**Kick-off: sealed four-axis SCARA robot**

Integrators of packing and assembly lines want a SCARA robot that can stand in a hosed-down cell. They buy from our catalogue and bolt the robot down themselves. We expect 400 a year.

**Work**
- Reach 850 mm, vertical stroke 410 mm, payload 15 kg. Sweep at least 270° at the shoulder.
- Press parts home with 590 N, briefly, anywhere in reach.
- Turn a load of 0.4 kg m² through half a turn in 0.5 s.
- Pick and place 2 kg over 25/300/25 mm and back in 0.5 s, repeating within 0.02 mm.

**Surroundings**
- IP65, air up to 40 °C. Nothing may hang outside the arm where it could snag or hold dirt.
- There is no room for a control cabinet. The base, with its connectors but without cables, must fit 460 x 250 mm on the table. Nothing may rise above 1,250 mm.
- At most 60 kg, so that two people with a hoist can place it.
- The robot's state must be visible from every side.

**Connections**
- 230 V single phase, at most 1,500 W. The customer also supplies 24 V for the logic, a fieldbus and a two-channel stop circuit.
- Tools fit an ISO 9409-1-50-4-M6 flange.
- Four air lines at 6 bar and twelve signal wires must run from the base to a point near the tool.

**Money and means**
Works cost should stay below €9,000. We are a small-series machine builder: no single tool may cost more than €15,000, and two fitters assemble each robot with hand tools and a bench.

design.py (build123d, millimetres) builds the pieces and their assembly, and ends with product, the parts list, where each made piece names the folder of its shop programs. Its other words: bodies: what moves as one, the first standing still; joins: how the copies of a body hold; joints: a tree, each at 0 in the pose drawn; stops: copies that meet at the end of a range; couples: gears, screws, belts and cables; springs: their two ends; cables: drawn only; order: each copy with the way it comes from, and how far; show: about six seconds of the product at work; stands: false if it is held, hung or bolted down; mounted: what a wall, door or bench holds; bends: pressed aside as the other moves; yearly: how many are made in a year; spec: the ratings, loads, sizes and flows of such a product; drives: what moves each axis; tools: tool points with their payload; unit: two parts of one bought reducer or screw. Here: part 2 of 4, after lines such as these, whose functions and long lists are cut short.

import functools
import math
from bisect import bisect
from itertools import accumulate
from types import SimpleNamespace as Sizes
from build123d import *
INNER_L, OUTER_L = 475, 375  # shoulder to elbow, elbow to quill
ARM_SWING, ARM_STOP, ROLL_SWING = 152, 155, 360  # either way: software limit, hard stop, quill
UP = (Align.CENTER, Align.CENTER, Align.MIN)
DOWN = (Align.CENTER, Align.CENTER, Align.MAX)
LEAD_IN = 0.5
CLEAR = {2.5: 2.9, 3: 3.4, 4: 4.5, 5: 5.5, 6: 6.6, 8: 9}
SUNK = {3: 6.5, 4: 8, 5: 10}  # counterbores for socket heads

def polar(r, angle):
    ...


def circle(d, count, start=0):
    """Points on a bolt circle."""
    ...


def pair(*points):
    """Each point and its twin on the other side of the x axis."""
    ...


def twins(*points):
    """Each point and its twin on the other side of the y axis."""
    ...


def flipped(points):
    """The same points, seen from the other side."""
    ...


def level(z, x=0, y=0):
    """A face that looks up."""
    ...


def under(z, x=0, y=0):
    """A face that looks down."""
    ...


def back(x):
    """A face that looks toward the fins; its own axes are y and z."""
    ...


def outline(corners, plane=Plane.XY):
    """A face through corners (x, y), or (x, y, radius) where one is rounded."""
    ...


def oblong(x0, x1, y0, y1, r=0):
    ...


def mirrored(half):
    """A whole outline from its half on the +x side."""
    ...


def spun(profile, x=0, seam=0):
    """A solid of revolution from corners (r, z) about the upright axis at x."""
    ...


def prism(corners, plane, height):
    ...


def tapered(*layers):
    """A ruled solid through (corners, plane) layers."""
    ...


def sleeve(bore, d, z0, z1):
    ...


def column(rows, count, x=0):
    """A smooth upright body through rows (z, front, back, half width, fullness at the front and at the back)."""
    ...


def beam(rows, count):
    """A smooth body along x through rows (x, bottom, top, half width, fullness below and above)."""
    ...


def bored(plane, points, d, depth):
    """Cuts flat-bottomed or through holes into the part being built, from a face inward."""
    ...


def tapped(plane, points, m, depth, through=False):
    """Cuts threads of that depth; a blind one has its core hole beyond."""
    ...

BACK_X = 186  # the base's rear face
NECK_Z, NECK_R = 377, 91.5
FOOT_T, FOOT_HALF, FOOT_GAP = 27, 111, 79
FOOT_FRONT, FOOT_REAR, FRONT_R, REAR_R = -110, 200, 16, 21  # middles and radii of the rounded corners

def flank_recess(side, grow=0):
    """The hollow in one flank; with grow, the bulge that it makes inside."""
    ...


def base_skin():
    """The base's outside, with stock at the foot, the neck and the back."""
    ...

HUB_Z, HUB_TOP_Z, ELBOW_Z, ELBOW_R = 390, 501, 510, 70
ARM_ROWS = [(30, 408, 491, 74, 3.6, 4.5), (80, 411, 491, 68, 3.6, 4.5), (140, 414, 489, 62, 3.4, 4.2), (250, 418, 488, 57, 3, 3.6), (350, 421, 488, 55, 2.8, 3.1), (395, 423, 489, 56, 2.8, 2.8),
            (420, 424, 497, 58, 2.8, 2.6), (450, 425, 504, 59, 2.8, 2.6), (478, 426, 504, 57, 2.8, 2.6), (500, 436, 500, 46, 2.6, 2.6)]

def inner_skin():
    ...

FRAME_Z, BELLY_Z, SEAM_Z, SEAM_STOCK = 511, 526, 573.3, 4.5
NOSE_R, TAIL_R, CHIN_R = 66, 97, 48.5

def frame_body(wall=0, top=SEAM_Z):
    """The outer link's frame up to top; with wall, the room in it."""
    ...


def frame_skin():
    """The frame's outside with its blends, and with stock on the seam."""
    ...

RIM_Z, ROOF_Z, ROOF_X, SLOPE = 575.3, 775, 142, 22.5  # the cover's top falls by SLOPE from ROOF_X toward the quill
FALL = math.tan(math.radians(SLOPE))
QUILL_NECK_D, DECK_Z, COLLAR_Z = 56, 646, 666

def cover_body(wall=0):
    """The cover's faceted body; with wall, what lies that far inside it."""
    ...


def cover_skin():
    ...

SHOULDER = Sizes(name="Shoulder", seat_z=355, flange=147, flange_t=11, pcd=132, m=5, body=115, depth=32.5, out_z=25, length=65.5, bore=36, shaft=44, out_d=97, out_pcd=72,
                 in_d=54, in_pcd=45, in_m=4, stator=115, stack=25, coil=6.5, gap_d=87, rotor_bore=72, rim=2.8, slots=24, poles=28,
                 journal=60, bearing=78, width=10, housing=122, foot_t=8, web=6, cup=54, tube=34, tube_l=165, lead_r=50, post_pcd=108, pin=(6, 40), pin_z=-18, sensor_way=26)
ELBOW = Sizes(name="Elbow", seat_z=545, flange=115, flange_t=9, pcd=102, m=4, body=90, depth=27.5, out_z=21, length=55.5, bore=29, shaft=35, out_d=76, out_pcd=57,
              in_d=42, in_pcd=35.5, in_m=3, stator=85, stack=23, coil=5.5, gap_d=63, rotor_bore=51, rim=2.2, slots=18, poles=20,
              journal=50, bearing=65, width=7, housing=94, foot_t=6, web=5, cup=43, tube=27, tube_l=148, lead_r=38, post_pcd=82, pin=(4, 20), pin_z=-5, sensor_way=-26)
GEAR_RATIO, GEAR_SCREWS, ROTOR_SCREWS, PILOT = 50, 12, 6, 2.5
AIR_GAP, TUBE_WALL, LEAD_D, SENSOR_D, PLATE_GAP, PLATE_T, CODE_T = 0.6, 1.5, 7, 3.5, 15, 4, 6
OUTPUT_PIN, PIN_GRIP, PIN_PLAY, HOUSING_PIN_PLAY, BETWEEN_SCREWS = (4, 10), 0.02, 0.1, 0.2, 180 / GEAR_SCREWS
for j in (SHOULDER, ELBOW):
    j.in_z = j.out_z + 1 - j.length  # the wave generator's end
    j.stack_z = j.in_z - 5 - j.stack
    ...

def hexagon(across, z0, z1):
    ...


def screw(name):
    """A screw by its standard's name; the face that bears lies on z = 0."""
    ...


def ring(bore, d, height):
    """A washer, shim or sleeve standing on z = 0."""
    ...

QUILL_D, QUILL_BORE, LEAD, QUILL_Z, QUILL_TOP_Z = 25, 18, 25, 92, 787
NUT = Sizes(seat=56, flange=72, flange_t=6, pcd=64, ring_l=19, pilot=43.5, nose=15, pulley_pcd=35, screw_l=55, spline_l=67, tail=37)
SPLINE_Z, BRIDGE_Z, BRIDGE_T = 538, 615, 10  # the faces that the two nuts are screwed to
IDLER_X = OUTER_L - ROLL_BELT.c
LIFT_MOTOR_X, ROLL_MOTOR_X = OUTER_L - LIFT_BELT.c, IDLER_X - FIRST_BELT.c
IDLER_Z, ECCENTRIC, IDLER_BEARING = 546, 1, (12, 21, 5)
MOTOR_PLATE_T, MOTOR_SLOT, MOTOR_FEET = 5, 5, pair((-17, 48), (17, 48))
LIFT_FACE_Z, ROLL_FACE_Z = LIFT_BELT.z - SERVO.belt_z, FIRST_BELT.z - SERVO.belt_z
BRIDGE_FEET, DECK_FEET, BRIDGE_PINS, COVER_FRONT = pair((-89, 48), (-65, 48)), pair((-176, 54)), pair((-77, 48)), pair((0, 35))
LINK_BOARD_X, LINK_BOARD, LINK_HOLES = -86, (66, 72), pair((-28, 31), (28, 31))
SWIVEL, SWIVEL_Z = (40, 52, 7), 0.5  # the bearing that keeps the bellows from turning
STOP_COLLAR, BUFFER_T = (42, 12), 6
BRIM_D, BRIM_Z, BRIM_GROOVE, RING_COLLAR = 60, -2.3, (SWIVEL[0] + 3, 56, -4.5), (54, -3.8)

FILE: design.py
def make_quill_buffer():
    with BuildPart() as buffer:
        Cylinder(STOP_COLLAR[0] / 2 - 2, BUFFER_T, align=UP)
        Hole(QUILL_D / 2 + 0.25)
    return buffer.part


SWIVEL_D, CUFF_T, CLAMP_T, CLAMP_Z = 70, 1.5, 8, -1.5
SWIVEL_SEAT = SWIVEL[1] / 2 + 0.015  # H7 and bonded: a press fit would take up the thin bearing's play
SWIVEL_LIP = SWIVEL[1] / 2 - 2
SWIVEL_PROFILE = [(SWIVEL_LIP, CLAMP_Z), (SWIVEL_D / 2, CLAMP_Z), (SWIVEL_D / 2, 7), (SWIVEL_D / 2 - 1, 8), (SWIVEL[1] / 2 + 0.3, 8), (SWIVEL_SEAT, 7.7), (SWIVEL_SEAT, SWIVEL_Z), (SWIVEL_LIP, SWIVEL_Z)]
TOP_SWIVEL_PROFILE = [(SWIVEL_LIP, RING_COLLAR[1]), (RING_COLLAR[0] / 2, RING_COLLAR[1]), (RING_COLLAR[0] / 2, CLAMP_Z), *SWIVEL_PROFILE[1:]]
# A large clamp's lip grips the ring itself, so that the cuff is squeezed by a sixth and no more.
LARGE_CLAMP = Sizes(bore=SWIVEL_D + 2 * CUFF_T - 0.5, d=90, screw=39.5, lip=2)
# Both screws of a small clamp go in from the front, where a driver reaches them past the cover.
SMALL_CLAMP = Sizes(bore=QUILL_NECK_D + 2 * CUFF_T - 0.5, d=76, screw=32.5, lip=0)
CLAMP_SPLIT, CLAMP_SEAT, CLAMP_HEAD, CLAMP_THREAD = 0.25, 6.5, 6, 7.5
CLAMP_NICK, CLAMP_NICK_Y = 5, 12  # takes off the feather edge where a screw's pocket runs out
CONE_Z, UPPER_CUFF_Z = 473, 657.5  # the bellows' fixed ends
# Polyurethane is ten times as stiff as silicone, and bears rubbing: a bellows holds about 130 N mm before it twists, against 15 of its bearing's drag.
PLEAT_R, FOLD_R, PLEAT_WALL, PLEAT_RIM = 45, 23.5, 0.6, 4.5
LOWER_PLEATS = [12.4] * 30
UPPER_PLEATS = [8.3] * 11 + [1.65] * 12  # the lowest ones lie on each other


def make_bellows_ring():
    with BuildPart() as swivel:
        add(spun(SWIVEL_PROFILE))
    return swivel.part


def make_top_bellows_ring():
    with BuildPart() as swivel:
        add(spun(TOP_SWIVEL_PROFILE))
    return swivel.part


def clamp_face(c, side, y, way=1):
    return Plane((side * c.screw, y, CLAMP_T / 2), z_dir=(0, way, 0))


def clamp_half(c, heads, threaded):
    """heads and threaded are the sides that take a screw's head and a screw's thread."""
    with BuildPart() as half:
        add(ring(c.bore, c.d, CLAMP_T))
        if c.lip:
            add(ring(SWIVEL_D, c.d, c.lip))
        split(bisect_by=Plane((0, CLAMP_SPLIT, 0), z_dir=(0, 1, 0)), keep=Keep.TOP)
        for side in heads:
            bored(clamp_face(c, side, c.d / 2), [(0, 0)], CLAMP_HEAD, c.d / 2 - CLAMP_SEAT)
            bored(clamp_face(c, side, CLAMP_SEAT), [(0, 0)], CLEAR[3], CLAMP_SEAT)
            with Locations((side * c.d / 2, CLAMP_NICK_Y, CLAMP_T / 2)):
                Box(c.d - 2 * c.screw, c.d, CLAMP_NICK, align=(Align.CENTER, Align.MIN, Align.CENTER), mode=Mode.SUBTRACT)
        for side in threaded:
            tapped(clamp_face(c, side, CLAMP_SPLIT, -1), [(0, 0)], 3, CLAMP_THREAD)
    return half.part


def make_large_clamp_half():
    return clamp_half(LARGE_CLAMP, [1], [-1])


def make_small_clamp_half():
    return clamp_half(SMALL_CLAMP, [1, -1], [])


def make_small_clamp_back():
    return clamp_half(SMALL_CLAMP, [], [1, -1])


def bellows_sides(pleats, length):
    """Outside and inside of a bellows, from the face of its large clamp at z = 0 to that of its small one at length. Folded flat, a pleat is 1.2 high."""
    wide, narrow, fold, gap = SWIVEL_D / 2, QUILL_NECK_D / 2, PLEAT_R - PLEAT_RIM, 0.05
    outer, inner = [(wide + CUFF_T, LARGE_CLAMP.lip), (wide + CUFF_T, CLAMP_T + 0.5)], [(wide, LARGE_CLAMP.lip), (wide, CLAMP_T + 0.9)]
    z, squeeze, thick, edge = CLAMP_T + 0.7, (length - 2 * CLAMP_T - 1.4) / sum(pleats), gap + PLEAT_WALL, 0.3
    for k, pitch in enumerate(p * squeeze for p in pleats):
        crest, z = z + pitch / 2, z + pitch
        outer += [(fold, crest - thick), (PLEAT_R, crest - edge), (PLEAT_R, crest + edge), (fold, crest + thick)]
        inner += [(fold, crest - gap), (fold, crest + gap)]
        if k < len(pleats) - 1:
            outer += [(FOLD_R + 1, z - gap), (FOLD_R + 1, z + gap)]
            inner += [(FOLD_R + 1, z - thick), (FOLD_R, z - edge), (FOLD_R, z + edge), (FOLD_R + 1, z + thick)]
    return outer + [(narrow + CUFF_T, z + 0.2), (narrow + CUFF_T, length)], inner + [(narrow, z - 0.4), (narrow, length)]


LOWER_BELLOWS = LOWER_PLEATS, CONE_Z + CLAMP_T - QUILL_Z - CLAMP_Z
UPPER_BELLOWS = UPPER_PLEATS, QUILL_TOP_Z - CLAMP_Z - UPPER_CUFF_Z


def bellows(pleats, length):
    outer, inner = bellows_sides(pleats, length)
    with BuildPart() as boot:
        add(spun(outer + inner[::-1]))
    return boot.part


def make_lower_bellows():
    return bellows(*LOWER_BELLOWS)


def make_upper_bellows():
    return bellows(*UPPER_BELLOWS)


# z = 0 is the frame's chin
NECK_BORE, CONE_SCREWS, CONE_SEAT = 46, circle(72, 6), -5
CONE_O_RING, CONE_GROOVE, CONE_GROOVE_T = 60, (59.8, 65.2), 1.55
CONE_PROFILE = [(NECK_BORE / 2, 3), (NECK_BORE / 2, CONE_Z - FRAME_Z), (QUILL_NECK_D / 2 - 1, CONE_Z - FRAME_Z), (QUILL_NECK_D / 2, CONE_Z - FRAME_Z + 1), (QUILL_NECK_D / 2, -25), (29, -24),
                (30.5, -13, 10), (CHIN_R - 1.5, -4, 4), (CHIN_R - 0.5, 0), (NUT.seat / 2 - 0.03, 0), (NUT.seat / 2 - 0.03, 3 - LEAD_IN), (NUT.seat / 2 - 0.03 - LEAD_IN, 3)]


def make_nose_cone():
    with BuildPart() as cone:
        add(spun(CONE_PROFILE, seam=30))
        add(spun(sleeve(*CONE_GROOVE, -CONE_GROOVE_T, 0)), mode=Mode.SUBTRACT)
        bored(level(0), CONE_SCREWS, CLEAR[4], 20)
        bored(level(CONE_SEAT), CONE_SCREWS, SUNK[4], 20)
    return cone.part


# ---------------------------------------------------------------- base
# Each casting is its raw shape, with stock, less the room that the core leaves, and then machined.
STOCK, GASKET_T, GASKET_GAP = 2.5, 1, 0.8
CHASSIS_FOAM, COVER_FOAM = 1.2, 3  # closed-cell EPDM, self-adhesive on one face, squeezed by a third
BASE_WALL, BASE_FLOOR, BACK_WALL = 7, 12, 12
BASE_ROOM_ROWS = [(BASE_FLOOR, 121, 230, 104, 2.6, 9), (48, 120, 230, 104, 2.6, 9), (120, 120, 230, 104, 2.6, 9), (207, 129, 230, 104, 2.6, 9), (285, 137, 230, 104, 2.6, 9), (314, 140, 230, 104, 2.6, 8),
                  (325, 138, 228, 103, 2.6, 6), (334, 130, 224, 99, 2.5, 4), (342, 118, 220, 95, 2.4, 2.9), (349, 103, 212, 91, 2.2, 2.2), (354, 92, 196, 86, 2, 1.9)]
MOUNT_HOLES, MOUNT_D = pair((FOOT_FRONT, FOOT_HALF - FRONT_R), (FOOT_REAR, FOOT_HALF - FRONT_R)), 14  # for M12 bolts
# The body overhangs the front bolts, so their seats are milled from the side, square to the wall. Each takes an ISO 7089 washer (24 across) and a ring spanner.
BOLT_SEAT_Z, BOLT_ROOM, BOLT_SEAT_WAY = 25.5, 13, 131
MOUNT_PINS = [(-80, 0), (160, 0)]
DRIVE_SEAT_Z, DRIVE_DECK_T, NECK_BORE_D = SHOULDER.seat_z - SHOULDER.foot_t, 14, SHOULDER.flange + 1
RING_SEAT_D, RING_SEAT_Z, LAMP_Z, LAMP_SCREWS, LAMP_LEAD, LAMP_LEAD_D = 174, NECK_Z - 7, NECK_Z + 2.5, circle(157, 6, 15), [(79.5, 0)], 5
# on the back, as (y, z)
HATCH = mirrored([(57, 33, 8), (57, 92, 12), (84, 135, 12), (84, 293, 8)])
CHASSIS_SCREWS = twins((63, 19), (77, 108), (74, 328))
FITTING_WINDOW, FITTING_SCREWS, EARTH_STUD = oblong(-30, 30, 314, 349, 6), twins((37, 315), (37, 345)), [(-86, 62)]


def grown(corners, by):
    """The same outline, larger all round by so much."""
    turn = math.copysign(1, sum(a[0] * b[1] - a[1] * b[0] for a, b in zip(corners, corners[1:] + corners[:1])))
    out = []
    for before, here, after in zip(corners[-1:] + corners[:-1], corners, corners[1:] + corners[:1]):
        a, b = (Vector(here[:2]) - Vector(before[:2])).normalized(), (Vector(after[:2]) - Vector(here[:2])).normalized()
        at = Vector(here[:2]) + Vector(a.Y + b.Y, -a.X - b.X) * (turn * by / (1 + a.dot(b)))
        out.append((at.X, at.Y, *(max(r + by * turn * math.copysign(1, a.cross(b).Z), 0.5) for r in here[2:] if r)))
    return out


@functools.cache
def base_room():
    """What the core leaves hollow."""
    low, hole = DRIVE_SEAT_Z - DRIVE_DECK_T, SHOULDER.housing / 2 - STOCK
    with BuildPart() as room:
        add(column(BASE_ROOM_ROWS, 30))
        split(bisect_by=back(BACK_X - BACK_WALL), keep=Keep.BOTTOM)
        for side in (1, -1):
            add(flank_recess(side, BASE_WALL), mode=Mode.SUBTRACT)
        fillet(room.faces().filter_by(Plane.YZ).sort_by(Axis.X)[-1].edges(), 4)
        add(spun([(0, low), (76, low, 4), (84, NECK_Z - 15), (0, NECK_Z - 15)], seam=180), mode=Mode.SUBTRACT)
        add(spun([(0, low - 5), (hole, low - 5), (hole, DRIVE_SEAT_Z + STOCK), (NECK_BORE_D / 2 - STOCK, DRIVE_SEAT_Z + STOCK, 3), (NECK_BORE_D / 2 - STOCK, NECK_Z + 50), (0, NECK_Z + 50)]))
        add(prism(HATCH, back(BACK_X - BACK_WALL - 5), 90))
    return room.part


def make_base():
    with BuildPart() as base:
        add(base_skin())
        add(base_room(), mode=Mode.SUBTRACT)
        split(bisect_by=level(0), keep=Keep.TOP)
        add(prism(oblong(-110, 110, FOOT_T, 400), back(BACK_X), 10), mode=Mode.SUBTRACT)
        add(prism(oblong(-FOOT_GAP, FOOT_GAP, -1, FOOT_T + 1), back(BACK_X), 50), mode=Mode.SUBTRACT)
        seat, bore = SHOULDER.housing / 2 + 0.02, NECK_BORE_D / 2
        add(spun([(0, DRIVE_SEAT_Z - 16), (seat, DRIVE_SEAT_Z - 16), (seat, DRIVE_SEAT_Z), (bore, DRIVE_SEAT_Z), (bore, RING_SEAT_Z), (RING_SEAT_D / 2, RING_SEAT_Z),
                  (RING_SEAT_D / 2, NECK_Z - 1), (RING_SEAT_D / 2 + 1, NECK_Z), (100, NECK_Z), (100, 400), (0, 400)]), mode=Mode.SUBTRACT)
        for (x, y), side in zip(MOUNT_HOLES, (1, -1)):
            add(Pos(x, y, 0) * Rot(0, 0, side * BOLT_SEAT_WAY) * prism(oblong(-BOLT_ROOM, 20, -70, 70), level(BOLT_SEAT_Z), 20), mode=Mode.SUBTRACT)
        bored(level(FOOT_T + 1), MOUNT_HOLES, MOUNT_D, FOOT_T + 1)
        bored(under(0), MOUNT_PINS, 8, 6)
        tapped(level(DRIVE_SEAT_Z), circle(SHOULDER.pcd, GEAR_SCREWS), SHOULDER.m, DRIVE_DECK_T + 1, through=True)
        bored(level(DRIVE_SEAT_Z), SHOULDER.pins, SHOULDER.pin[0] + PIN_PLAY, DRIVE_DECK_T + 1)
        tapped(level(RING_SEAT_Z), LAMP_SCREWS, 3, 7)
        bored(level(RING_SEAT_Z), LAMP_LEAD, LAMP_LEAD_D, 40)
        add(prism(FITTING_WINDOW, back(BACK_X - BACK_WALL - 1), 20), mode=Mode.SUBTRACT)
        tapped(back(BACK_X), CHASSIS_SCREWS, 4, 8.5)
        tapped(back(BACK_X), FITTING_SCREWS, 3, 7.5)
        tapped(back(BACK_X), EARTH_STUD, 6, 8)
    return base.part


# The light ring's spigot seals in the neck with an O-ring, and has 0.2 to grow when warm. The lamp board's screws hold it down by its flange
RING_TOP_Z, RING_SEAL, RING_INSIDE, RING_WINDOW, RING_SPIGOT = HUB_Z - 0.5, (160, 172, 5), NECK_BORE_D / 2 + 0.5, 85, RING_SEAT_D / 2 - 0.2
RING_O_RING, RING_GROOVE = (169, 2.5), (RING_SEAT_D - 4, 1.7, 4.8)
RING_HIGH = RING_TOP_Z - RING_SEAT_Z
LIGHT_PROFILE = [(RING_INSIDE, 0), (RING_SPIGOT - LEAD_IN, 0), (RING_SPIGOT, LEAD_IN), (RING_SPIGOT, NECK_Z + 0.1 - RING_SEAT_Z), (NECK_R, NECK_Z + 0.1 - RING_SEAT_Z), (NECK_R, RING_HIGH - LEAD_IN),
                 (NECK_R - LEAD_IN, RING_HIGH), (RING_SEAL[1] / 2 + 0.3, RING_HIGH), (RING_SEAL[1] / 2, RING_HIGH - 0.3), (RING_SEAL[1] / 2, RING_HIGH - 5.3), (RING_WINDOW, RING_HIGH - 5.3),
                 (RING_WINDOW, LAMP_Z - RING_SEAT_Z), (RING_INSIDE, LAMP_Z - RING_SEAT_Z)]


def make_light_ring():
    with BuildPart() as light:
        add(spun(LIGHT_PROFILE))
        add(spun(sleeve(RING_GROOVE[0], RING_SEAT_D, *RING_GROOVE[1:])), mode=Mode.SUBTRACT)
        bored(under(0), flipped(LAMP_SCREWS), CLEAR[3], LAMP_Z - RING_SEAT_Z)
        bored(under(0), LAMP_LEAD, LAMP_LEAD_D, LAMP_Z - RING_SEAT_Z)
    return light.part


# ---------------------------------------------------------------- inner link
LINK_WALL = 7
OUTPUT_Z, SKIRT_Z, HUB_DECK_Z, HUB_MOUTH, HUB_LID_SCREWS = SHOULDER.seat_z + SHOULDER.out_z, 384, 403.5, 148, circle(161, 6, 30)
HUB_SPIGOT, HUB_SKIRT, HUB_RIM_T, HUB_DECK_D = 104, 155, 12, 122
ELBOW_OUT_Z, ELBOW_DECK_Z, ELBOW_SEAL = ELBOW.seat_z - ELBOW.out_z, 504.5, (80, 100, 10)
ELBOW_MOUTH, ELBOW_LID_Z, ELBOW_LID_D, ELBOW_LID_SCREWS = 67, 438, 86, circle(76, 4, 45)
# At each joint a steel dog runs in a groove that opens downward, and meets a polyurethane buffer at either end. A buffer takes 10 J and springs back;
# dog and seat bear about 30 kN. When power fails, the supply board brakes both motors as hard as a driven stop does.
DOG, STOP_TRACK_W, STOP_TRACK_T, BUFFER_W, BUFFER_H = (12.5, 10), 14, 11, 13.8, 10
SHOULDER.stop_r, SHOULDER.buffer_arc, ELBOW.stop_r, ELBOW.buffer_arc = SHOULDER.pcd / 2, 4.5, 60, 3  # a buffer's arc lies between the middles of its round ends
# The elbow's dog stands on a foot that is let into the link.
FOOT_SWING, STOP_FOOT_T, STOP_FOOT_SEAT, STOP_FOOT_PLAY, STOP_BOSS_Z = 12, 9, -5.5, 0.1, 482
STOP_FOOT_SCREWS = pair(polar(ELBOW.stop_r, 180 - FOOT_SWING))
# The lip seals run on hardened rings, bonded to the link: bore, outside and length. The elbow's is also the pilot of the reducer's output
SHOULDER.track, ELBOW.track = (HUB_SKIRT, RING_SEAL[0], HUB_Z - SKIRT_Z), (ELBOW.out_d, ELBOW_SEAL[0], ELBOW_OUT_Z + PILOT - ELBOW_Z)
TRACK_PLAY = 0.04
CLIP_AT, LINK_EARTH, VENT_X, ELBOW_FLOOR_Z = (50, 20), [(50, -20)], 145, 449
CLIP_POST_L, CLIP_FOOT, ARM_BUNDLE = 35, 2, 23
# The sealed body breathes through the membrane of a flush plug under the inner link, so that warming and cooling put no pressure on bellows and seals
VENT = Sizes(m=8, length=6, bore=5, depth=2)
at_elbow = lambda points: [(INNER_L + x, y) for x, y in points]


def arc_slot(r, width, middle, swing):
    """A face along an arc round the origin, swing degrees to either side of middle, with round ends."""
    at = lambda off, turn, along=0: Vector(polar(r + off, middle + turn)) + Vector(polar(along, middle + turn + 90))
    half = width / 2
    return Face(Wire([edge for way in (1, -1) for edge in (Edge.make_three_point_arc(at(way * half, -way * swing), at(way * half, 0), at(way * half, way * swing)),
                                                           Edge.make_three_point_arc(at(way * half, way * swing), at(0, way * swing, way * half), at(-way * half, way * swing)))]))


def stop_swing(j):
    """From the middle of a stop's groove to the middle of its round end."""
    return ARM_STOP + math.degrees(math.asin((DOG[1] + BUFFER_W) / 2 / j.stop_r)) + j.buffer_arc


def buffer_places(frame, j, z):
    return [frame * Pos(0, 0, z + STOP_TRACK_T - BUFFER_H) * Rot(0, 0, side * (180 - stop_swing(j) + j.buffer_arc / 2)) * Pos(j.stop_r, 0, 0) for side in (1, -1)]


def stop_track(j, z):
    """Cuts a stop's groove upward from z."""
    add(Solid.extrude(level(z - 1) * arc_slot(j.stop_r, STOP_TRACK_W, 180, stop_swing(j)), (0, 0, STOP_TRACK_T + 1)), mode=Mode.SUBTRACT)


def dog_plan(x):
    return oblong(x - DOG[0] / 2, x + DOG[0] / 2, -DOG[1] / 2, DOG[1] / 2, 1)


def stop_buffer(j):
    with BuildPart() as buffer:
        extrude(Pos(-j.stop_r, 0, 0) * arc_slot(j.stop_r, BUFFER_W, 0, j.buffer_arc / 2), amount=BUFFER_H, dir=(0, 0, 1))
    return buffer.part


def make_shoulder_buffer():
    return stop_buffer(SHOULDER)


def make_elbow_buffer():
    return stop_buffer(ELBOW)


def make_elbow_stop():
    """Its origin is on the elbow's axis, in the link's face."""
    with BuildPart() as stop:
        extrude(arc_slot(ELBOW.stop_r, STOP_TRACK_W - STOP_FOOT_PLAY, 180, FOOT_SWING), amount=STOP_FOOT_T, dir=(0, 0, -1))
        add(prism(dog_plan(-ELBOW.stop_r), level(0), STOP_TRACK_T))
        bored(level(0), STOP_FOOT_SCREWS, SUNK[5], -STOP_FOOT_SEAT)
        bored(level(0), STOP_FOOT_SCREWS, CLEAR[5], STOP_FOOT_T)
    return stop.part


def track_profile(j, stock=0):
    """z = 0 lies on the link; stock is what is left for grinding."""
    bore, d, length = j.track
    r, out = (bore + TRACK_PLAY) / 2, d / 2
    return [(r + LEAD_IN, 0), (out + stock, 0), (out + stock, length - 1 - 2 * stock), (out - LEAD_IN, length), (r + LEAD_IN, length), (r - stock, length - LEAD_IN - stock), (r - stock, LEAD_IN + stock)]


def seal_track(j):
    with BuildPart() as track:
        add(spun(track_profile(j)))
    return track.part


def make_shoulder_seal_track():
    return seal_track(SHOULDER)


def make_elbow_seal_track():
    return seal_track(ELBOW)


def pad(x, r, z0, z1):
    """A round pad on a casting that is parted at y = 0; its end at z1 rises toward the parting, for draft."""
    ridge = z1 + math.copysign(0.02 * r, z1 - z0)
    return spun(sleeve(0, 2 * r, z0, 2 * ridge - z1), x, 180) & prism(mirrored([(r + 1, 2 * z0 - z1), (r + 1, z1), (0, ridge)]), back(x - r - 1), 2 * r + 2)


@functools.cache
def inner_raw():
    with BuildPart() as raw:
        add(inner_skin())
        add(pad(0, HUB_SPIGOT / 2 + STOCK, HUB_Z, OUTPUT_Z - PILOT - STOCK))
        add(pad(0, HUB_SKIRT / 2 + STOCK, HUB_Z + 1, SKIRT_Z - STOCK))
        add(pad(INNER_L, ELBOW.out_d / 2 + STOCK, ELBOW_Z - 2, ELBOW_OUT_Z + STOCK))
    return raw.part


@functools.cache
def inner_room():
    w, floor = LINK_WALL, HUB_DECK_Z + 2
    with BuildPart() as room:
        add(spun([(0, floor), (85, floor, 5), (89.5, 460, 240), (86, HUB_TOP_Z - HUB_RIM_T, 4), (HUB_MOUTH / 2 - STOCK, HUB_TOP_Z - HUB_RIM_T), (HUB_MOUTH / 2 - STOCK, HUB_TOP_Z + 40), (0, HUB_TOP_Z + 40)], seam=180))
        add(beam([(x, z0 + w, min(z1, 490) - w, half - w, *full) for x, z0, z1, half, *full in ARM_ROWS[:-2]], 20))
        add(spun(sleeve(0, 102, 420, ELBOW_FLOOR_Z), INNER_L), mode=Mode.SUBTRACT)
        add(spun([(0, 385), (ELBOW_MOUTH / 2 - STOCK, 385), (ELBOW_MOUTH / 2 - STOCK, ELBOW_FLOOR_Z), (49, ELBOW_FLOOR_Z, 6), (59.5, 473, 60), (63, 498, 4), (ELBOW_MOUTH / 2 - STOCK, 498), (ELBOW_MOUTH / 2 - STOCK, ELBOW_DECK_Z - 2),
                  (0, ELBOW_DECK_Z - 2)], INNER_L))
        add(prism(oblong(INNER_L - ELBOW.stop_r - 9, INNER_L - ELBOW.stop_r + 9, -22, 22, 8), level(STOP_BOSS_Z), ELBOW_Z - STOP_BOSS_Z), mode=Mode.SUBTRACT)  # boss under the stop
    return room.part


def make_inner_link():
    with BuildPart() as link:
        add(inner_raw())
        add(inner_room(), mode=Mode.SUBTRACT)
        # the hub: pilot for the reducer's output, seat of the seal's track, and seat for the lid
        seat, low, skirt = SHOULDER.out_d / 2 + 0.02, OUTPUT_Z - PILOT, HUB_SKIRT / 2
        add(spun([(0, 360), (100, 360), (100, HUB_Z), (skirt, HUB_Z), (skirt, SKIRT_Z + LEAD_IN), (skirt - LEAD_IN, SKIRT_Z), (HUB_SPIGOT / 2, SKIRT_Z), (HUB_SPIGOT / 2, low), (seat + LEAD_IN, low), (seat, low + LEAD_IN),
                  (seat, OUTPUT_Z), (SHOULDER.shaft / 2 + 1, OUTPUT_Z), (SHOULDER.shaft / 2 + 1, HUB_DECK_Z), (HUB_DECK_D / 2, HUB_DECK_Z), (HUB_DECK_D / 2, HUB_DECK_Z + 5), (0, HUB_DECK_Z + 5)], seam=180), mode=Mode.SUBTRACT)
        add(spun([(0, HUB_TOP_Z), (HUB_MOUTH / 2 + 1, HUB_TOP_Z), (HUB_MOUTH / 2, HUB_TOP_Z - 1), (HUB_MOUTH / 2, HUB_TOP_Z - HUB_RIM_T - 1), (0, HUB_TOP_Z - HUB_RIM_T - 1)], seam=180), mode=Mode.SUBTRACT)
        stop_track(SHOULDER, SKIRT_Z)
        bored(under(OUTPUT_Z), flipped(SHOULDER.out_pin), OUTPUT_PIN[0] + PIN_PLAY, OUTPUT_PIN[1] / 2 + 1)
        bored(level(HUB_DECK_Z), circle(SHOULDER.out_pcd, GEAR_SCREWS), CLEAR[SHOULDER.m], HUB_DECK_Z - OUTPUT_Z)
        tapped(level(HUB_DECK_Z), [CLIP_AT] + LINK_EARTH, 4, 7.5)
        tapped(level(HUB_TOP_Z), HUB_LID_SCREWS, 4, 7)
        # the elbow
        spigot = ELBOW.out_d / 2
        add(spun([(0, 420), (ELBOW_LID_D / 2 + 0.5, 420), (ELBOW_LID_D / 2 + 0.5, ELBOW_LID_Z), (ELBOW_MOUTH / 2 + 1, ELBOW_LID_Z), (ELBOW_MOUTH / 2, ELBOW_LID_Z + 1), (ELBOW_MOUTH / 2, ELBOW_DECK_Z), (ELBOW.shaft / 2 + 1, ELBOW_DECK_Z), (ELBOW.shaft / 2 + 1, ELBOW_OUT_Z),
                  (spigot - LEAD_IN, ELBOW_OUT_Z), (spigot, ELBOW_OUT_Z - LEAD_IN), (spigot, ELBOW_Z), (60, ELBOW_Z), (60, 540), (0, 540)], INNER_L), mode=Mode.SUBTRACT)
        extrude(level(ELBOW_Z, INNER_L) * arc_slot(ELBOW.stop_r, STOP_TRACK_W, 180, FOOT_SWING), amount=STOP_FOOT_T, dir=(0, 0, -1), mode=Mode.SUBTRACT)
        tapped(level(ELBOW_Z - STOP_FOOT_T), at_elbow(STOP_FOOT_SCREWS), 5, 12.5)
        bored(level(ELBOW_OUT_Z), at_elbow(flipped(ELBOW.out_pin)), OUTPUT_PIN[0] + PIN_PLAY, OUTPUT_PIN[1] / 2 + 1)
        bored(level(ELBOW_OUT_Z), at_elbow(circle(ELBOW.out_pcd, GEAR_SCREWS)), CLEAR[ELBOW.m], 20)
        tapped(under(ELBOW_LID_Z), at_elbow(ELBOW_LID_SCREWS), 3, 6)
        tapped(under(410), [(VENT_X, 0)], VENT.m, 13, through=True)  # the core's vent, which then takes the breather
    return link.part


def vent_plug():
    with BuildPart() as plug:
        add(screw(f"ISO4026 M{VENT.m}x{VENT.length}"))
        bored(under(-VENT.length), [(0, 0)], VENT.bore, VENT.depth)
    return plug.part


# The shoulder's dog is part of a block on the reducer's flange, over one of its screws. The next two hold the block down, and the drive's two dowels take the blow
STOP_BLOCK_T, STOP_BLOCK_SEAT, STOP_SPREAD = 17, 11, 360 / GEAR_SCREWS
STOP_SCREWS = pair(polar(SHOULDER.pcd / 2, STOP_SPREAD))


def stop_block_side(r):
    """An arc to each screw, which runs on straight past it."""
    x, y = (a + b for a, b in zip(polar(r, STOP_SPREAD), polar(8, STOP_SPREAD + 90)))
    return [(x, -y, 2), (r / math.cos(math.radians(STOP_SPREAD)), 0, r), (x, y, 2)]


STOP_BLOCK = stop_block_side(NECK_BORE_D / 2 - 1) + stop_block_side(SHOULDER.body / 2 + 1)[::-1]


def make_stop_block():
    with BuildPart() as block:
        add(prism(STOP_BLOCK, level(0), STOP_BLOCK_T))
        add(prism(dog_plan(SHOULDER.stop_r), level(STOP_BLOCK_T), STOP_TRACK_T))
        bored(under(0), [(SHOULDER.stop_r, 0)], SUNK[SHOULDER.m], SHOULDER.m + 0.5)
        bored(level(STOP_BLOCK_T), SHOULDER.pins, SHOULDER.pin[0] + PIN_PLAY, STOP_BLOCK_T)
        bored(level(STOP_BLOCK_T), STOP_SCREWS, SUNK[SHOULDER.m], STOP_BLOCK_T - STOP_BLOCK_SEAT)
        bored(level(STOP_BLOCK_T), STOP_SCREWS, CLEAR[SHOULDER.m], STOP_BLOCK_T)
    return block.part


def lid_profile(mouth, crown):
    """A lid whose spigot has an O-ring groove for a 2 mm cord; z = 0 is the face that it lies on."""
    r = mouth / 2 - 0.05
    return [(0, 0), (r - 5, 0), (r - 5, -7), (r - 0.7, -7), (r, -6.3), (r, -5), (r - 1.55, -5), (r - 1.55, -2.3), (r, -2.3), (r, 0), *crown]


HUB_LID_D, HUB_LID_T, HUB_LID_SINK, ELBOW_LID_T, O_RING_Z = 174, 4, 9, 9, -3.65
HUB_LID_PROFILE = lid_profile(HUB_MOUTH, [(HUB_LID_D / 2, 0), (HUB_LID_D / 2, HUB_LID_T, 2), (0, HUB_LID_T)])
ELBOW_LID_PROFILE = lid_profile(ELBOW_MOUTH, [(ELBOW_LID_D / 2, 0), (ELBOW_LID_D / 2, ELBOW_LID_T - 3.5), (ELBOW_LID_D / 2 - 10, ELBOW_LID_T), (0, ELBOW_LID_T)])


def make_hub_lid():
    with BuildPart() as lid:
        add(spun(HUB_LID_PROFILE))
        with Locations(*((x, y, HUB_LID_T) for x, y in HUB_LID_SCREWS)):
            CounterSinkHole(CLEAR[4] / 2, HUB_LID_SINK / 2, HUB_LID_T, 90)
    return lid.part


def make_elbow_lid():
    with BuildPart() as lid:
        add(spun(ELBOW_LID_PROFILE))
        with Locations(*((x, y, ELBOW_LID_T) for x, y in ELBOW_LID_SCREWS)):
            CounterBoreHole(CLEAR[3] / 2, 3, ELBOW_LID_T - 3, ELBOW_LID_T)
    return lid.part


def p_clip(bundle):
    """For the harness: its foot lies on z = 0 round the screw, and the bundle runs along x."""
    eye = Location((0, -CLIP_AT[1], bundle / 2 + CLIP_FOOT), (0, 90, 0))
    with BuildPart() as clip:
        with Locations(eye):
            Cylinder(bundle / 2 + CLIP_FOOT, 12)
        add(prism(oblong(-6, 6, -CLIP_AT[1], 6), level(0), CLIP_FOOT))
        with Locations(eye):
            Cylinder(bundle / 2, 12, mode=Mode.SUBTRACT)
        bored(level(CLIP_FOOT), [(0, 0)], CLEAR[4], CLIP_FOOT)
    return clip.part


# ---------------------------------------------------------------- outer link
FRAME_WALL, COVER_WALL = 6, 4
GEAR_RING_Z = ELBOW.seat_z - ELBOW.flange_t
at_quill = lambda points: [(OUTER_L + x, y) for x, y in points]
LIFT_FEET, ROLL_FEET = ([(x0 + x, y) for x, y in MOTOR_FEET] for x0 in (LIFT_MOTOR_X, ROLL_MOTOR_X))
PIERS = [(ROLL_FEET, ROLL_FACE_Z - MOTOR_PLATE_T), (at_quill(BRIDGE_FEET), BRIDGE_Z)]

BUTTRESSES = [(LIFT_FEET, LIFT_FACE_Z - MOTOR_PLATE_T), (at_quill(DECK_FEET), BRIDGE_Z)]
# Two cheeks rise from the floor, from beside the elbow's drive to the bridge's piers. With the floor, the bridge and the lift motor's plate they make a box
CHEEK_REAR, CHEEK_FRONT, CHEEK_Z, CHEEK_RAMP, CHEEK_FILL_Z = (20, 65), (314, 48.5), 608, ((20, 560), (130, 608)), 553  # rear and front: ends of the inner face
PIER_R, RIM_PINS, RIM_BOSS_R, IDLER_BOSS_R = 6, pair((212, 71)), 6, 12
HEAD_EARTH, HEAD_EARTH_Z = [(-36, -62)], 556  # a boss for the earth wire
# The air that one bellows gives up and the other takes passes the spline nut's bearing: down six notches, and out under its flange. Each as (reach, floor)
AIR_WAY_W, AIR_WAYS, AIR_ANGLES = 10, ((28.5, FRAME_Z + 4), (38, SPLINE_Z - 5)), range(30, 360, 60)


def rising(top, z0, z1):
    """A cast wall with 1 degree of draft, from the outline of its top."""
    return tapered((grown(top, (z1 - z0) * 0.018), level(z0)), (top, level(z1)))


def pier(x0, x1, y, z0, z1, r=PIER_R):
    return rising(oblong(x0 - r, x1 + r, y - r, y + r, r), z0, z1)


def cheek_plan(side, near, far, r):
    """The strip that lies between near and far outside a cheek's inner face."""
    return [(x, side * (y + off), r) for (x, y), off in ((CHEEK_REAR, near), (CHEEK_FRONT, near), (CHEEK_FRONT, far), (CHEEK_REAR, far))][::side]


def buttress(x, y, z0, z1):
    """A support that reaches from a screw out into the cheek."""
    (x0, y0), (x1, y1) = CHEEK_REAR, CHEEK_FRONT
    ends = sorted(math.copysign(v, y) for v in (abs(y) - PIER_R, y0 + (y1 - y0) * (x - x0) / (x1 - x0) + FRAME_WALL + 1))
    return rising(oblong(x - PIER_R, x + PIER_R, *ends, PIER_R - 1), z0, z1)


def frame_bosses(stock=0):
    """What stands in the frame's room."""
    floor = BELLY_Z + 2
    cone = lambda r, z, x: spun([(0, floor), (r + 1.5, floor), (r, z + stock), (0, z + stock)], x)
    bosses = [cone(ELBOW.flange / 2 + 2, GEAR_RING_Z, 0), cone(NUT.flange / 2 + 3, SPLINE_Z, OUTER_L), cone(IDLER_BOSS_R, IDLER_Z, IDLER_X), *(Pos(0, y, 0) * cone(PIER_R, HEAD_EARTH_Z, x) for x, y in HEAD_EARTH),
              *(pier(feet[0][0], feet[2][0], y, floor + 2, z + stock) for feet, z in PIERS for _, y in feet[:2]), *(buttress(x, y, floor + 2, z + stock) for feet, z in BUTTRESSES for x, y in feet)]
    (x0, z0), (x1, z1) = CHEEK_RAMP
    ramp = Plane((x0, 0, z0), z_dir=(z0 - z1, 0, x1 - x0))
    cheeks = [rising(cheek_plan(side, 0, FRAME_WALL, 2.5), floor + 1, CHEEK_Z).split(ramp, Keep.BOTTOM) for side in (1, -1)]
    fills = [rising(cheek_plan(side, FRAME_WALL / 2, 30, 2), floor + 1.5, CHEEK_FILL_Z) for side in (1, -1)]  # no knife edge of sand between cheek and wall
    ribs = [pier(ROLL_FEET[0][0] + 2, ROLL_FEET[2][0] - 2, y + math.copysign(8, y), floor + 2, CHEEK_FILL_Z - 6, PIER_R + 1) for _, y in ROLL_FEET[:2]]
    ribs += [pier(x - 5, x - 4, y - 8, floor + 2, HEAD_EARTH_Z - 4, PIER_R + 1) for x, y in HEAD_EARTH]
    return [boss & frame_body(FRAME_WALL / 2, BRIDGE_Z + 5) for boss in bosses + cheeks + fills + ribs]


@functools.cache
def frame_room():
    with BuildPart() as room:
        add(frame_body(FRAME_WALL, SEAM_Z + 5))
        add([pier(x, x + 0.5, y + math.copysign(1, y), BELLY_Z, SEAM_Z + 6, RIM_BOSS_R + 1) for x, y in RIM_PINS], mode=Mode.SUBTRACT)
    return room.part


def make_outer_frame():
    with BuildPart() as frame:
        add(frame_skin())
        split(bisect_by=level(SEAM_Z), keep=Keep.BOTTOM)
        add(frame_room(), mode=Mode.SUBTRACT)
        add(frame_bosses())
        seat, seal = ELBOW.body / 2 + 0.02, ELBOW_SEAL[1] / 2
        add(spun([(0, FRAME_Z), (seal + LEAD_IN, FRAME_Z), (seal, FRAME_Z + LEAD_IN), (seal, FRAME_Z + 10.3), (seat, FRAME_Z + 10.3), (seat, GEAR_RING_Z), (0, GEAR_RING_Z)]), mode=Mode.SUBTRACT)
        tapped(level(GEAR_RING_Z), circle(ELBOW.pcd, GEAR_SCREWS), ELBOW.m, 11.2)
        bored(level(GEAR_RING_Z), ELBOW.pins, ELBOW.pin[0] + PIN_PLAY, 7)
        stop_track(ELBOW, FRAME_Z)
        tapped(level(HEAD_EARTH_Z), HEAD_EARTH, 4, 7.5)
        bored(level(SPLINE_Z), [(OUTER_L, 0)], NUT.seat + 0.02, SPLINE_Z - FRAME_Z)
        for reach, z in AIR_WAYS:
            way = prism(oblong(15, reach + AIR_WAY_W / 2, -AIR_WAY_W / 2, AIR_WAY_W / 2, AIR_WAY_W / 2), level(z), SPLINE_Z - z)
            add([Pos(OUTER_L, 0, 0) * Rot(0, 0, angle) * way for angle in AIR_ANGLES], mode=Mode.SUBTRACT)
        tapped(level(SPLINE_Z), at_quill(circle(NUT.pcd, 6)), 4, 9.5)
        tapped(under(FRAME_Z), at_quill(CONE_SCREWS), 4, 8.5)
        tapped(level(IDLER_Z), [(IDLER_X, ECCENTRIC)], 6, 12.5)
        for feet, z in PIERS + BUTTRESSES:
            tapped(level(z), feet, 5, 11.5)
        bored(level(BRIDGE_Z), at_quill(BRIDGE_PINS), 4, 8)
        bored(level(SEAM_Z), RIM_PINS, 4, 8)
    return frame.part


TOP = Plane((ROOF_X, 0, ROOF_Z), x_dir=(1, 0, -FALL), z_dir=(FALL, 0, 1))  # the cover's slope; x runs down it
PANEL_T, TOOL_PANEL, TOOL_WINDOW = 3, oblong(22, 182, -24, 24, 6), oblong(29, 175, -16, 16, 6)
TOOL_SEAT, TOOL_SCREWS = -PANEL_T - GASKET_GAP, pair((33, 20), (102, 20), (171, 20))
TOOL_SOCKETS, TOOL_BUTTON, TOOL_BUS, TOOL_AIR = [(46, 4), (76, 4)], [(102, 4)], [(124, 4)], pair((147, 8), (164, 8))
COVER_REAR, POST_L = pair(ELBOW.posts[0]), 115
POST_TOP_Z = ELBOW.seat_z - ELBOW.plate_z + PLATE_T + POST_L
ROOF_SEAT_Z, DECK_SEAT_Z, COVER_BORE, SEAL_T = ROOF_Z - 6, DECK_Z - 8, 50, 1  # a bonded seal lies under each screw that goes through


@functools.cache
def cover_room(stock=0):
    """The inside of the cover, less its bosses and the pad under the tool panel. The bosses' ends are faced with the rim, since they set the gasket's squeeze."""
    boss = lambda x, y, r, z0, z1: spun([(0, z0 - stock), (r, z0 - stock), (r + (z1 - z0) * 0.04, z1), (0, z1)], x).moved(Pos(0, y, 0))
    with BuildPart() as room:
        add(cover_body(COVER_WALL))
        add(tapered((grown(TOOL_PANEL, 1), TOP.offset(-11)), (grown(TOOL_PANEL, 6), TOP.offset(-2))), mode=Mode.SUBTRACT)
        add([boss(x, y, 6, POST_TOP_Z, ROOF_Z) for x, y in COVER_REAR], mode=Mode.SUBTRACT)
        add([boss(x, y, 5.5, BRIDGE_Z + BRIDGE_T, DECK_Z) for x, y in at_quill(COVER_FRONT)], mode=Mode.SUBTRACT)
        add([pier(x, x + 0.5, y + math.copysign(1.5, y), RIM_Z - 6, RIM_Z + 12, RIM_BOSS_R + 1) for x, y in RIM_PINS], mode=Mode.SUBTRACT)
    return room.part


def make_cover():
    with BuildPart() as cover:
        add(cover_skin())
        add(cover_room(), mode=Mode.SUBTRACT)
        split(bisect_by=level(RIM_Z), keep=Keep.TOP)
        r = QUILL_NECK_D / 2
        add(spun([(0, DECK_Z - 6), (COVER_BORE / 2, DECK_Z - 6), (COVER_BORE / 2, COLLAR_Z), (r - 1, COLLAR_Z), (r, COLLAR_Z - 1), (r, UPPER_CUFF_Z), (r + 6, UPPER_CUFF_Z), (r + 6, COLLAR_Z + 5), (0, COLLAR_Z + 5)], OUTER_L), mode=Mode.SUBTRACT)
        for points, z in ((COVER_REAR, ROOF_SEAT_Z), (at_quill(COVER_FRONT), DECK_SEAT_Z)):
            bored(level(z + 18), points, SUNK[4], 18)
            bored(level(z), points, CLEAR[4], 16)
        bored(under(RIM_Z), RIM_PINS, 4.1, 7)
        add(prism(grown(TOOL_PANEL, 0.3), TOP.offset(TOOL_SEAT), 6), mode=Mode.SUBTRACT)
        add(prism(TOOL_WINDOW, TOP.offset(-13), 12), mode=Mode.SUBTRACT)
        tapped(TOP.offset(TOOL_SEAT), TOOL_SCREWS, 3, 8, through=True)
    return cover.part


def egg(inset):
    """The seam's outline in plan."""
    lean, a, b = math.degrees(math.asin((TAIL_R - NOSE_R) / OUTER_L)), TAIL_R - inset, NOSE_R - inset
    (x1, y1), (x2, y2) = polar(a, 90 - lean), at_quill([polar(b, 90 - lean)])[0]
    return Wire([Edge.make_line((x1, y1), (x2, y2)), Edge.make_three_point_arc((x2, y2), (OUTER_L + b, 0), (x2, -y2)), Edge.make_line((x2, -y2), (x1, -y1)), Edge.make_three_point_arc((x1, -y1), (-a, 0), (x1, y1))])


def make_cover_gasket():
    with BuildPart() as gasket:
        with BuildSketch():
            add(Face(egg(0.5), [egg(5)]))
            with Locations(*RIM_PINS):
                Circle(RIM_BOSS_R)
                Circle(2.1, mode=Mode.SUBTRACT)
        extrude(amount=COVER_FOAM)
    return gasket.part


def flat_part(corners, t, holes=(), windows=()):
    """A piece of sheet with round holes (points, d) and shaped windows."""
    with BuildPart() as sheet:
        with BuildSketch():
            add(outline(corners))
            for points, d in holes:
                with Locations(*points):
                    Circle(d / 2, mode=Mode.SUBTRACT)
            for window in windows:
                add(outline(window), mode=Mode.SUBTRACT)
        extrude(amount=t)
    return sheet.part


SOCKET_M, AIR_M = 16, 10  # both with a pitch of 1


def make_tool_panel():
    return flat_part(TOOL_PANEL, PANEL_T, [(TOOL_SCREWS, CLEAR[3]), (TOOL_SOCKETS + TOOL_BUTTON + TOOL_BUS, SOCKET_M), (TOOL_AIR, AIR_M)])


def make_tool_gasket():
    return flat_part(TOOL_PANEL, GASKET_T, [(TOOL_SCREWS, CLEAR[3])], [TOOL_WINDOW])


@functools.cache
def panel_socket():
    """A sealed round socket; z = 0 is the panel's face."""
    with BuildPart() as socket:
        add(spun([(0, -10), (5, -10), (5, -6), (SOCKET_M / 2, -6), (SOCKET_M / 2, 0), (9.5, 0), (9.5, 4), (8, 4), (8, 14), (0, 14)]))
    return socket.part


@functools.cache
def socket_cap(d, top):
    with BuildPart() as cap:
        add(spun([(8, 6), (d / 2, 6), (d / 2, top - 1), (d / 2 - 1, top), (0, top), (0, 14), (8, 14)]))
        bored(level(top), circle(d + 2, 10), 4, top - 6)  # flutes
    return cap.part


def push_button():
    return spun([(0, -18), (6, -18), (6, -8), (SOCKET_M / 2, -8), (SOCKET_M / 2, 0), (9, 0), (9, 13), (7.5, 13), (7.5, 17, 3.5), (0, 17)])


@functools.cache
def air_fitting():
    with BuildPart() as fitting:
        add(spun([(2, -14), (4, -14), (4, -6), (AIR_M / 2, -6), (AIR_M / 2, 0), (5.5, 0), (5.5, 7), (4, 7), (4, 9), (2, 9)]))
        add(hexagon(12, 0, 4))
        Hole(2)
    return fitting.part


@functools.cache
def air_plug(top):
    return spun([(0, 1), (2, 1), (2, top - 3), (3.5, top - 3), (3.5, top), (0, top)])


# ---------------------------------------------------------------- rear chassis; its x and y are the base's y and z, and z = 0 is its inner face
CHASSIS_X, CHASSIS_T, RIM_H, FIN_H, TUNNEL_H, SCREW_BOSS_H = BACK_X + GASKET_GAP, 8, 22, 42, 49, 10
CHASSIS_PAD = 9  # a bare pad round each screw sets the gasket's squeeze, and earths the base
CHASSIS = mirrored([(76, 9, 8), (76, 85, 30), (96, 118, 20), (96, 333, 16), (64, 347, 10), (46, 347, 3), (46, 306, 4)])
CHASSIS_WELL = mirrored([(71.5, 13.5, 5), (71.5, 86, 34), (91.5, 119, 16), (91.5, 330, 12), (63, 342.5, 6), (40, 342.5), (40, 360)])
FIN_PITCH, FIN_ROOT, FIN_TIP = 16.3, 5.2, 3.7
FINS = [(k * FIN_PITCH, 26, 178, FIN_H) for k in range(-4, 5)] + [(side * k * FIN_PITCH, *rest) for side in (1, -1) for k, *rest in ((5, 124, 318, FIN_H), (4, 266, 335, FIN_H), (3, 274, 336, 34))]
TUNNEL, TUNNEL_ROOM, PANEL_SEAT = oblong(-78, 78, 173, 270, 20), oblong(-70, 70, 186, 257, 7), 7
PANEL_WINDOW, PANEL_SCREWS = oblong(-56, 56, 193, 253, 5), twins((62, 197), (62, 243))
FRAME_SCREWS, HANDLE_SCREWS, HANDLE_SEAT = twins((41, 264.5), (48, 179)), twins((40, 299)), 5.5
AMP_Z, AMP_BOARD, AMP_HOLES = 109, (108, 142), twins((3 * FIN_PITCH, -65), (3 * FIN_PITCH, 65))
# An SDIP-25L module's two screw slots lie 39.3 apart and 0.85 off its middle, toward the signal legs. These face the board's edges, so the left modules are turned round.
MODULES, MODULE_SCREWS, MODULE_SLOT = twins((2 * FIN_PITCH, -30), (2 * FIN_PITCH, 30)), pair((0.85, 19.65)), 3.4
MODULE_ACCESS = [(x + math.copysign(across, x), y + along) for x, y in MODULES for across, along in MODULE_SCREWS]
CONTROL_Z, CONTROL_BOARD, CONTROL_HOLES = 250, (142, 74), twins((4 * FIN_PITCH, -30), (4 * FIN_PITCH, 30))
# on the inner face
RESISTOR_AT, RESISTOR, RESISTOR_SCREWS = (0, 271), (110, 30, 20), twins((3 * FIN_PITCH, -8), (3 * FIN_PITCH, 8))
RECTIFIER_AT, RECTIFIER, RECTIFIER_SCREWS, RECTIFIER_POLES = (68.5, 162), (25.4, 38, 12), [(0, -15), (0, 15)], twins((6.4, -7.4), (6.4, 7.4))  # SOT-227
BOND_STUDS = [(-4 * FIN_PITCH, z) for z in (175, 160, 145)]
LOOP_POST, LOOP_POST_L, LOOP_BUNDLE, BLIND_BOSS_H = [(-4 * FIN_PITCH, 129)], 115, 17, 12
shifted = lambda points, x, y: [(px + x, py + y) for px, py in points]
INSIDE_HOLES = shifted(AMP_HOLES + MODULE_ACCESS, 0, AMP_Z) + shifted(CONTROL_HOLES[2:], 0, CONTROL_Z) + shifted(RESISTOR_SCREWS, *RESISTOR_AT)
BOSS_HOLES = shifted(RECTIFIER_SCREWS, *RECTIFIER_AT) + LOOP_POST
THROUGH_HOLES = PANEL_SCREWS + shifted(CONTROL_HOLES[:2], 0, CONTROL_Z)


def fin(x, y0, y1, high):
    r = min(high - 12, (y1 - y0) / 2 - 2)
    side = prism([(y0, CHASSIS_T - 1), (y1, CHASSIS_T - 1), (y1 - 1.5, high, r), (y0 + 1.5, high, r)], Plane.YZ.offset(x - 5), 10)
    return side & tapered((oblong(x - FIN_ROOT / 2, x + FIN_ROOT / 2, y0 - 1, y1 + 1), level(CHASSIS_T - 1)), (oblong(x - FIN_TIP / 2, x + FIN_TIP / 2, y0 - 1, y1 + 1), level(FIN_H + 1)))


@functools.cache
def chassis_raw(stock=0):
    """The chassis as cast; every wall has 1.5 degrees of draft."""
    drafted = lambda corners, z0, z1, way=1: tapered((corners, level(z0)), (grown(corners, -way * 0.026 * (z1 - z0)), level(z1)))
    with BuildPart() as raw:
        add(drafted(grown(CHASSIS, 0.026 * stock), -stock, RIM_H))
        add(drafted(CHASSIS_WELL, CHASSIS_T, RIM_H + 1, -1), mode=Mode.SUBTRACT)
        add([fin(*f) for f in FINS])
        add(drafted(grown(TUNNEL, 1), CHASSIS_T - 1, TUNNEL_H + stock))
        add(drafted(TUNNEL_ROOM, CHASSIS_T + 0.5, TUNNEL_H + 5, -1), mode=Mode.SUBTRACT)
        add(drafted(PANEL_WINDOW, -3, CHASSIS_T + 2, -1), mode=Mode.SUBTRACT)
        for points, high in ((CHASSIS_SCREWS + HANDLE_SCREWS, SCREW_BOSS_H + stock / 2), (BOSS_HOLES, BLIND_BOSS_H)):
            add([spun([(0, CHASSIS_T - 1), (5, CHASSIS_T - 1), (4.6, high), (0, high)], x).moved(Pos(0, y, 0)) for x, y in points])
    return raw.part


def make_chassis():
    with BuildPart() as chassis:
        add(chassis_raw())
        add(prism(grown(TUNNEL_ROOM, -0.5), level(PANEL_SEAT), 3), mode=Mode.SUBTRACT)
        with Locations(*CHASSIS_SCREWS):
            Cylinder(CHASSIS_PAD / 2, GASKET_GAP, align=DOWN)
        bored(level(SCREW_BOSS_H), CHASSIS_SCREWS + HANDLE_SCREWS, CLEAR[4], SCREW_BOSS_H + GASKET_GAP)
        bored(under(0), flipped(HANDLE_SCREWS), SUNK[4], HANDLE_SEAT)
        tapped(level(TUNNEL_H), FRAME_SCREWS, 4, 9.5)
        tapped(under(0), flipped(INSIDE_HOLES), 3, 5.8)
        tapped(under(0), flipped(BOND_STUDS), 4, 6.2)
        tapped(under(0), flipped(BOSS_HOLES), 4, 7.2)
        tapped(under(0), flipped(THROUGH_HOLES), 3, PANEL_SEAT, through=True)
    return chassis.part


def make_chassis_gasket():
    """The chassis' pads place it while it is stuck on."""
    return flat_part(grown(CHASSIS, -1), CHASSIS_FOAM, [(CHASSIS_SCREWS, CHASSIS_PAD + 0.4)], [grown(HATCH, 0.5)])


HANDLE_H, HANDLE_T = 34, 11
HANDLE = mirrored([(45.5, 0), (45.5, HANDLE_H - 9, 3.5), (51, HANDLE_H - 9), (51, HANDLE_H, 3)])
HANDLE_GRIP = oblong(-34.5, 34.5, -10, HANDLE_H - 9, 5)


def make_handle():
    with BuildPart() as handle:
        add(prism(HANDLE, level(0), HANDLE_T))
        add(prism(HANDLE_GRIP, level(0), HANDLE_T), mode=Mode.SUBTRACT)
        tapped(Plane((0, 0, HANDLE_T / 2), x_dir=(1, 0, 0), z_dir=(0, -1, 0)), [(x, 0) for x, _ in HANDLE_SCREWS], 4, 10)
    return handle.part


PORT_H, PORT_LIP_H, PORT_SEAT = 18, 3, 13
PORT, PORT_LIP, PORT_MOUTH, HOOD_SCREWS = grown(TUNNEL, 1.5), oblong(-75, 75, 185.5, 258, 13), oblong(-66, 66, 193, 251, 6), twins((60, 264.5), (62, 179))


def make_connector_frame():
    with BuildPart() as port:
        add(prism(PORT, level(0), PORT_H))
        add(prism(PORT_LIP, level(PORT_H), PORT_LIP_H))
        add(prism(PORT_MOUTH, level(0), PORT_H + PORT_LIP_H), mode=Mode.SUBTRACT)
        bored(level(PORT_H), FRAME_SCREWS, SUNK[4], PORT_H - PORT_SEAT)
        bored(level(PORT_SEAT), FRAME_SCREWS, CLEAR[4], PORT_SEAT)
        tapped(level(PORT_H), HOOD_SCREWS, 5, 10)
    return port.part


def make_connector_gasket():
    return flat_part(TUNNEL, GASKET_T, [(FRAME_SCREWS, CLEAR[4])], [grown(TUNNEL_ROOM, 1)])


# The cable hood keeps water off the sockets. Its z = 0 lies on the connector frame's face, which sets how far the frame's lip squeezes the foam
HOOD_H, HOOD_WALL, HOOD_FLANGE_T, HOOD_SEAT = 22, 6, 8, PORT_LIP_H + GASKET_GAP
GLAND = Sizes(m=16, pitch=1.5, length=8, across=22, high=25)
GLANDS = [(-44, 238), (-4, 238), (36, 238), (-30, 206), (8, 206), (44, 206)]


def make_cable_hood():
    with BuildPart() as hood:
        add(prism(PORT, level(0), HOOD_FLANGE_T))
        add(prism(PORT_LIP, level(0), HOOD_H))
        add(prism(grown(PORT_LIP, 0.4), level(0), HOOD_SEAT), mode=Mode.SUBTRACT)
        add(prism(PORT_MOUTH, level(0), HOOD_H - HOOD_WALL), mode=Mode.SUBTRACT)
        bored(level(HOOD_FLANGE_T), HOOD_SCREWS, CLEAR[5], HOOD_FLANGE_T)
        tapped(level(HOOD_H), GLANDS, GLAND.m, HOOD_WALL, through=True)
    return hood.part


def make_hood_gasket():
    return flat_part(PORT_LIP, CHASSIS_FOAM, windows=[grown(PORT_MOUTH, 1)])


def cable_gland():
    """Closed by its blanking plug; z = 0 is the hood's face."""
    r = GLAND.across / 2 - 0.5
    with BuildPart() as gland:
        add(spun([(0, -GLAND.length), (GLAND.m / 2, -GLAND.length), (GLAND.m / 2, 0), (r, 0), (r, GLAND.high - 8), (7, GLAND.high), (0, GLAND.high)]))
        add(hexagon(GLAND.across, 0, 5))
        add(hexagon(GLAND.across, 6.5, GLAND.high - 8))
    return gland.part


# sockets in the connector panel: middle, cut-out, flange, height in front, depth behind, and the screws of one that doesn't snap in
CONNECTOR_T, EAR_T = 2, 2
MAINS = Sizes(at=[(36, 240)], cut=(27.5, 20), flange=(29, 24), front=3, behind=39, screws=twins((18, 0)))  # IEC 60320 C14, with a line filter behind it
LOGIC = Sizes(at=[(30, 219)], cut=(18, 10), flange=(21, 13), front=4, behind=14, screws=[])
SYSTEM = Sizes(at=[(8, 203)], cut=(40, 11), flange=(41, 12.5), front=6, behind=12, screws=twins((23.5, 0)))  # D-sub, shell 3
NETWORK = Sizes(at=[(-42, 238), (-20, 238), (2, 238)], cut=(16, 14), flange=(19, 17), front=2, behind=18, screws=[])
INLET_SCREWS, JACK_POSTS = (shifted(s.screws, *s.at[0]) for s in (MAINS, SYSTEM))
centred = lambda size, x=0, y=0, r=0: oblong(x - size[0] / 2, x + size[0] / 2, y - size[1] / 2, y + size[1] / 2, r)


def make_connector_panel():
    return flat_part(grown(TUNNEL_ROOM, -1), CONNECTOR_T, [(PANEL_SCREWS, CLEAR[3]), (INLET_SCREWS + JACK_POSTS, 3)], [centred(s.cut, *at) for s in (MAINS, LOGIC, SYSTEM, NETWORK) for at in s.at])


def panel_inlet(s, mouth, pins=()):
    """A socket in the panel; z = 0 is the panel's face."""
    with BuildPart() as inlet:
        add(prism(centred(s.flange, r=2), level(0), s.front))
        add(prism(centred([v - 0.2 for v in s.cut], r=1), level(-s.behind), s.behind))
        if s.screws:
            add(prism(centred((2 * s.screws[0][0] + 8, 10), r=3), level(0), EAR_T))
            bored(level(EAR_T), s.screws, BOARD_HOLE, EAR_T)
        else:
            with Locations(*((side * (s.cut[0] / 2 - 0.5), 0, -CONNECTOR_T) for side in (1, -1))):
                Box(2, 5, 2, align=DOWN)  # snaps
        deep = min(s.behind - 4, 14)
        add(prism(mouth, level(-deep), deep + s.front), mode=Mode.SUBTRACT)
        if pins:
            with Locations(*((x, y, -deep) for x, y in pins)):
                Box(2, 4, deep - 1, align=UP)
    return inlet.part


def system_socket():
    """A high-density D-sub: the insert in its shell has three rows of contacts."""
    with BuildPart() as socket:
        add(panel_inlet(SYSTEM, mirrored([(18.3, -4.2, 2.2), (19.7, 4.2, 2.2)])))
        add(prism(mirrored([(17.8, -3.7, 1.8), (19.1, 3.7, 1.8)]), level(-SYSTEM.behind + 1), SYSTEM.behind - 1 + SYSTEM.front))
        bored(level(SYSTEM.front), [(2.29 * (k - (count - 1) / 2) + shift, y) for y, count, shift in ((2, 15, 0.57), (0, 15, -0.57), (-2, 14, -0.57)) for k in range(count)], 1, 5)
    return socket.part


FITTING_PLATE = mirrored([(43, 309, 3), (43, 349, 3), (34, 355, 6)])
REAR_SOCKET, REAR_AIR = [(0, 337)], twins((21, 340), (21, 323))


def make_fitting_plate():
    return flat_part(FITTING_PLATE, PANEL_T, [(FITTING_SCREWS, CLEAR[3]), (REAR_SOCKET, SOCKET_M), (REAR_AIR, AIR_M)])


def make_fitting_gasket():
    return flat_part(FITTING_PLATE, GASKET_T, [(FITTING_SCREWS, CLEAR[3])], [FITTING_WINDOW])


# ---------------------------------------------------------------- boards
BOARD_T, BOARD_HOLE, AMP_GAP, SUPPLY_GAP, CONTROL_GAP, MAINS_GAP, LINK_GAP = 1.6, 3.2, 10, 30, 50, 15, 8
LAMP_BOARD, MODULE_T = (2 * RING_INSIDE, 2 * RING_WINDOW - 0.6), 5.4


def make_amplifier_board():
    return flat_part(centred(AMP_BOARD, r=3), BOARD_T, [(AMP_HOLES, BOARD_HOLE), (MODULE_ACCESS, 6.5)])


def make_supply_board():
    return flat_part(centred(AMP_BOARD, r=3), BOARD_T, [(AMP_HOLES, BOARD_HOLE)])


def make_controller_board():
    return flat_part(centred(CONTROL_BOARD, r=3), BOARD_T, [(CONTROL_HOLES, BOARD_HOLE)])


def make_mains_board():
    return flat_part(centred(CONTROL_BOARD, r=3), BOARD_T, [(CONTROL_HOLES, BOARD_HOLE)])


def make_link_board():
    return flat_part(centred(LINK_BOARD, r=3), BOARD_T, [(LINK_HOLES, BOARD_HOLE)])
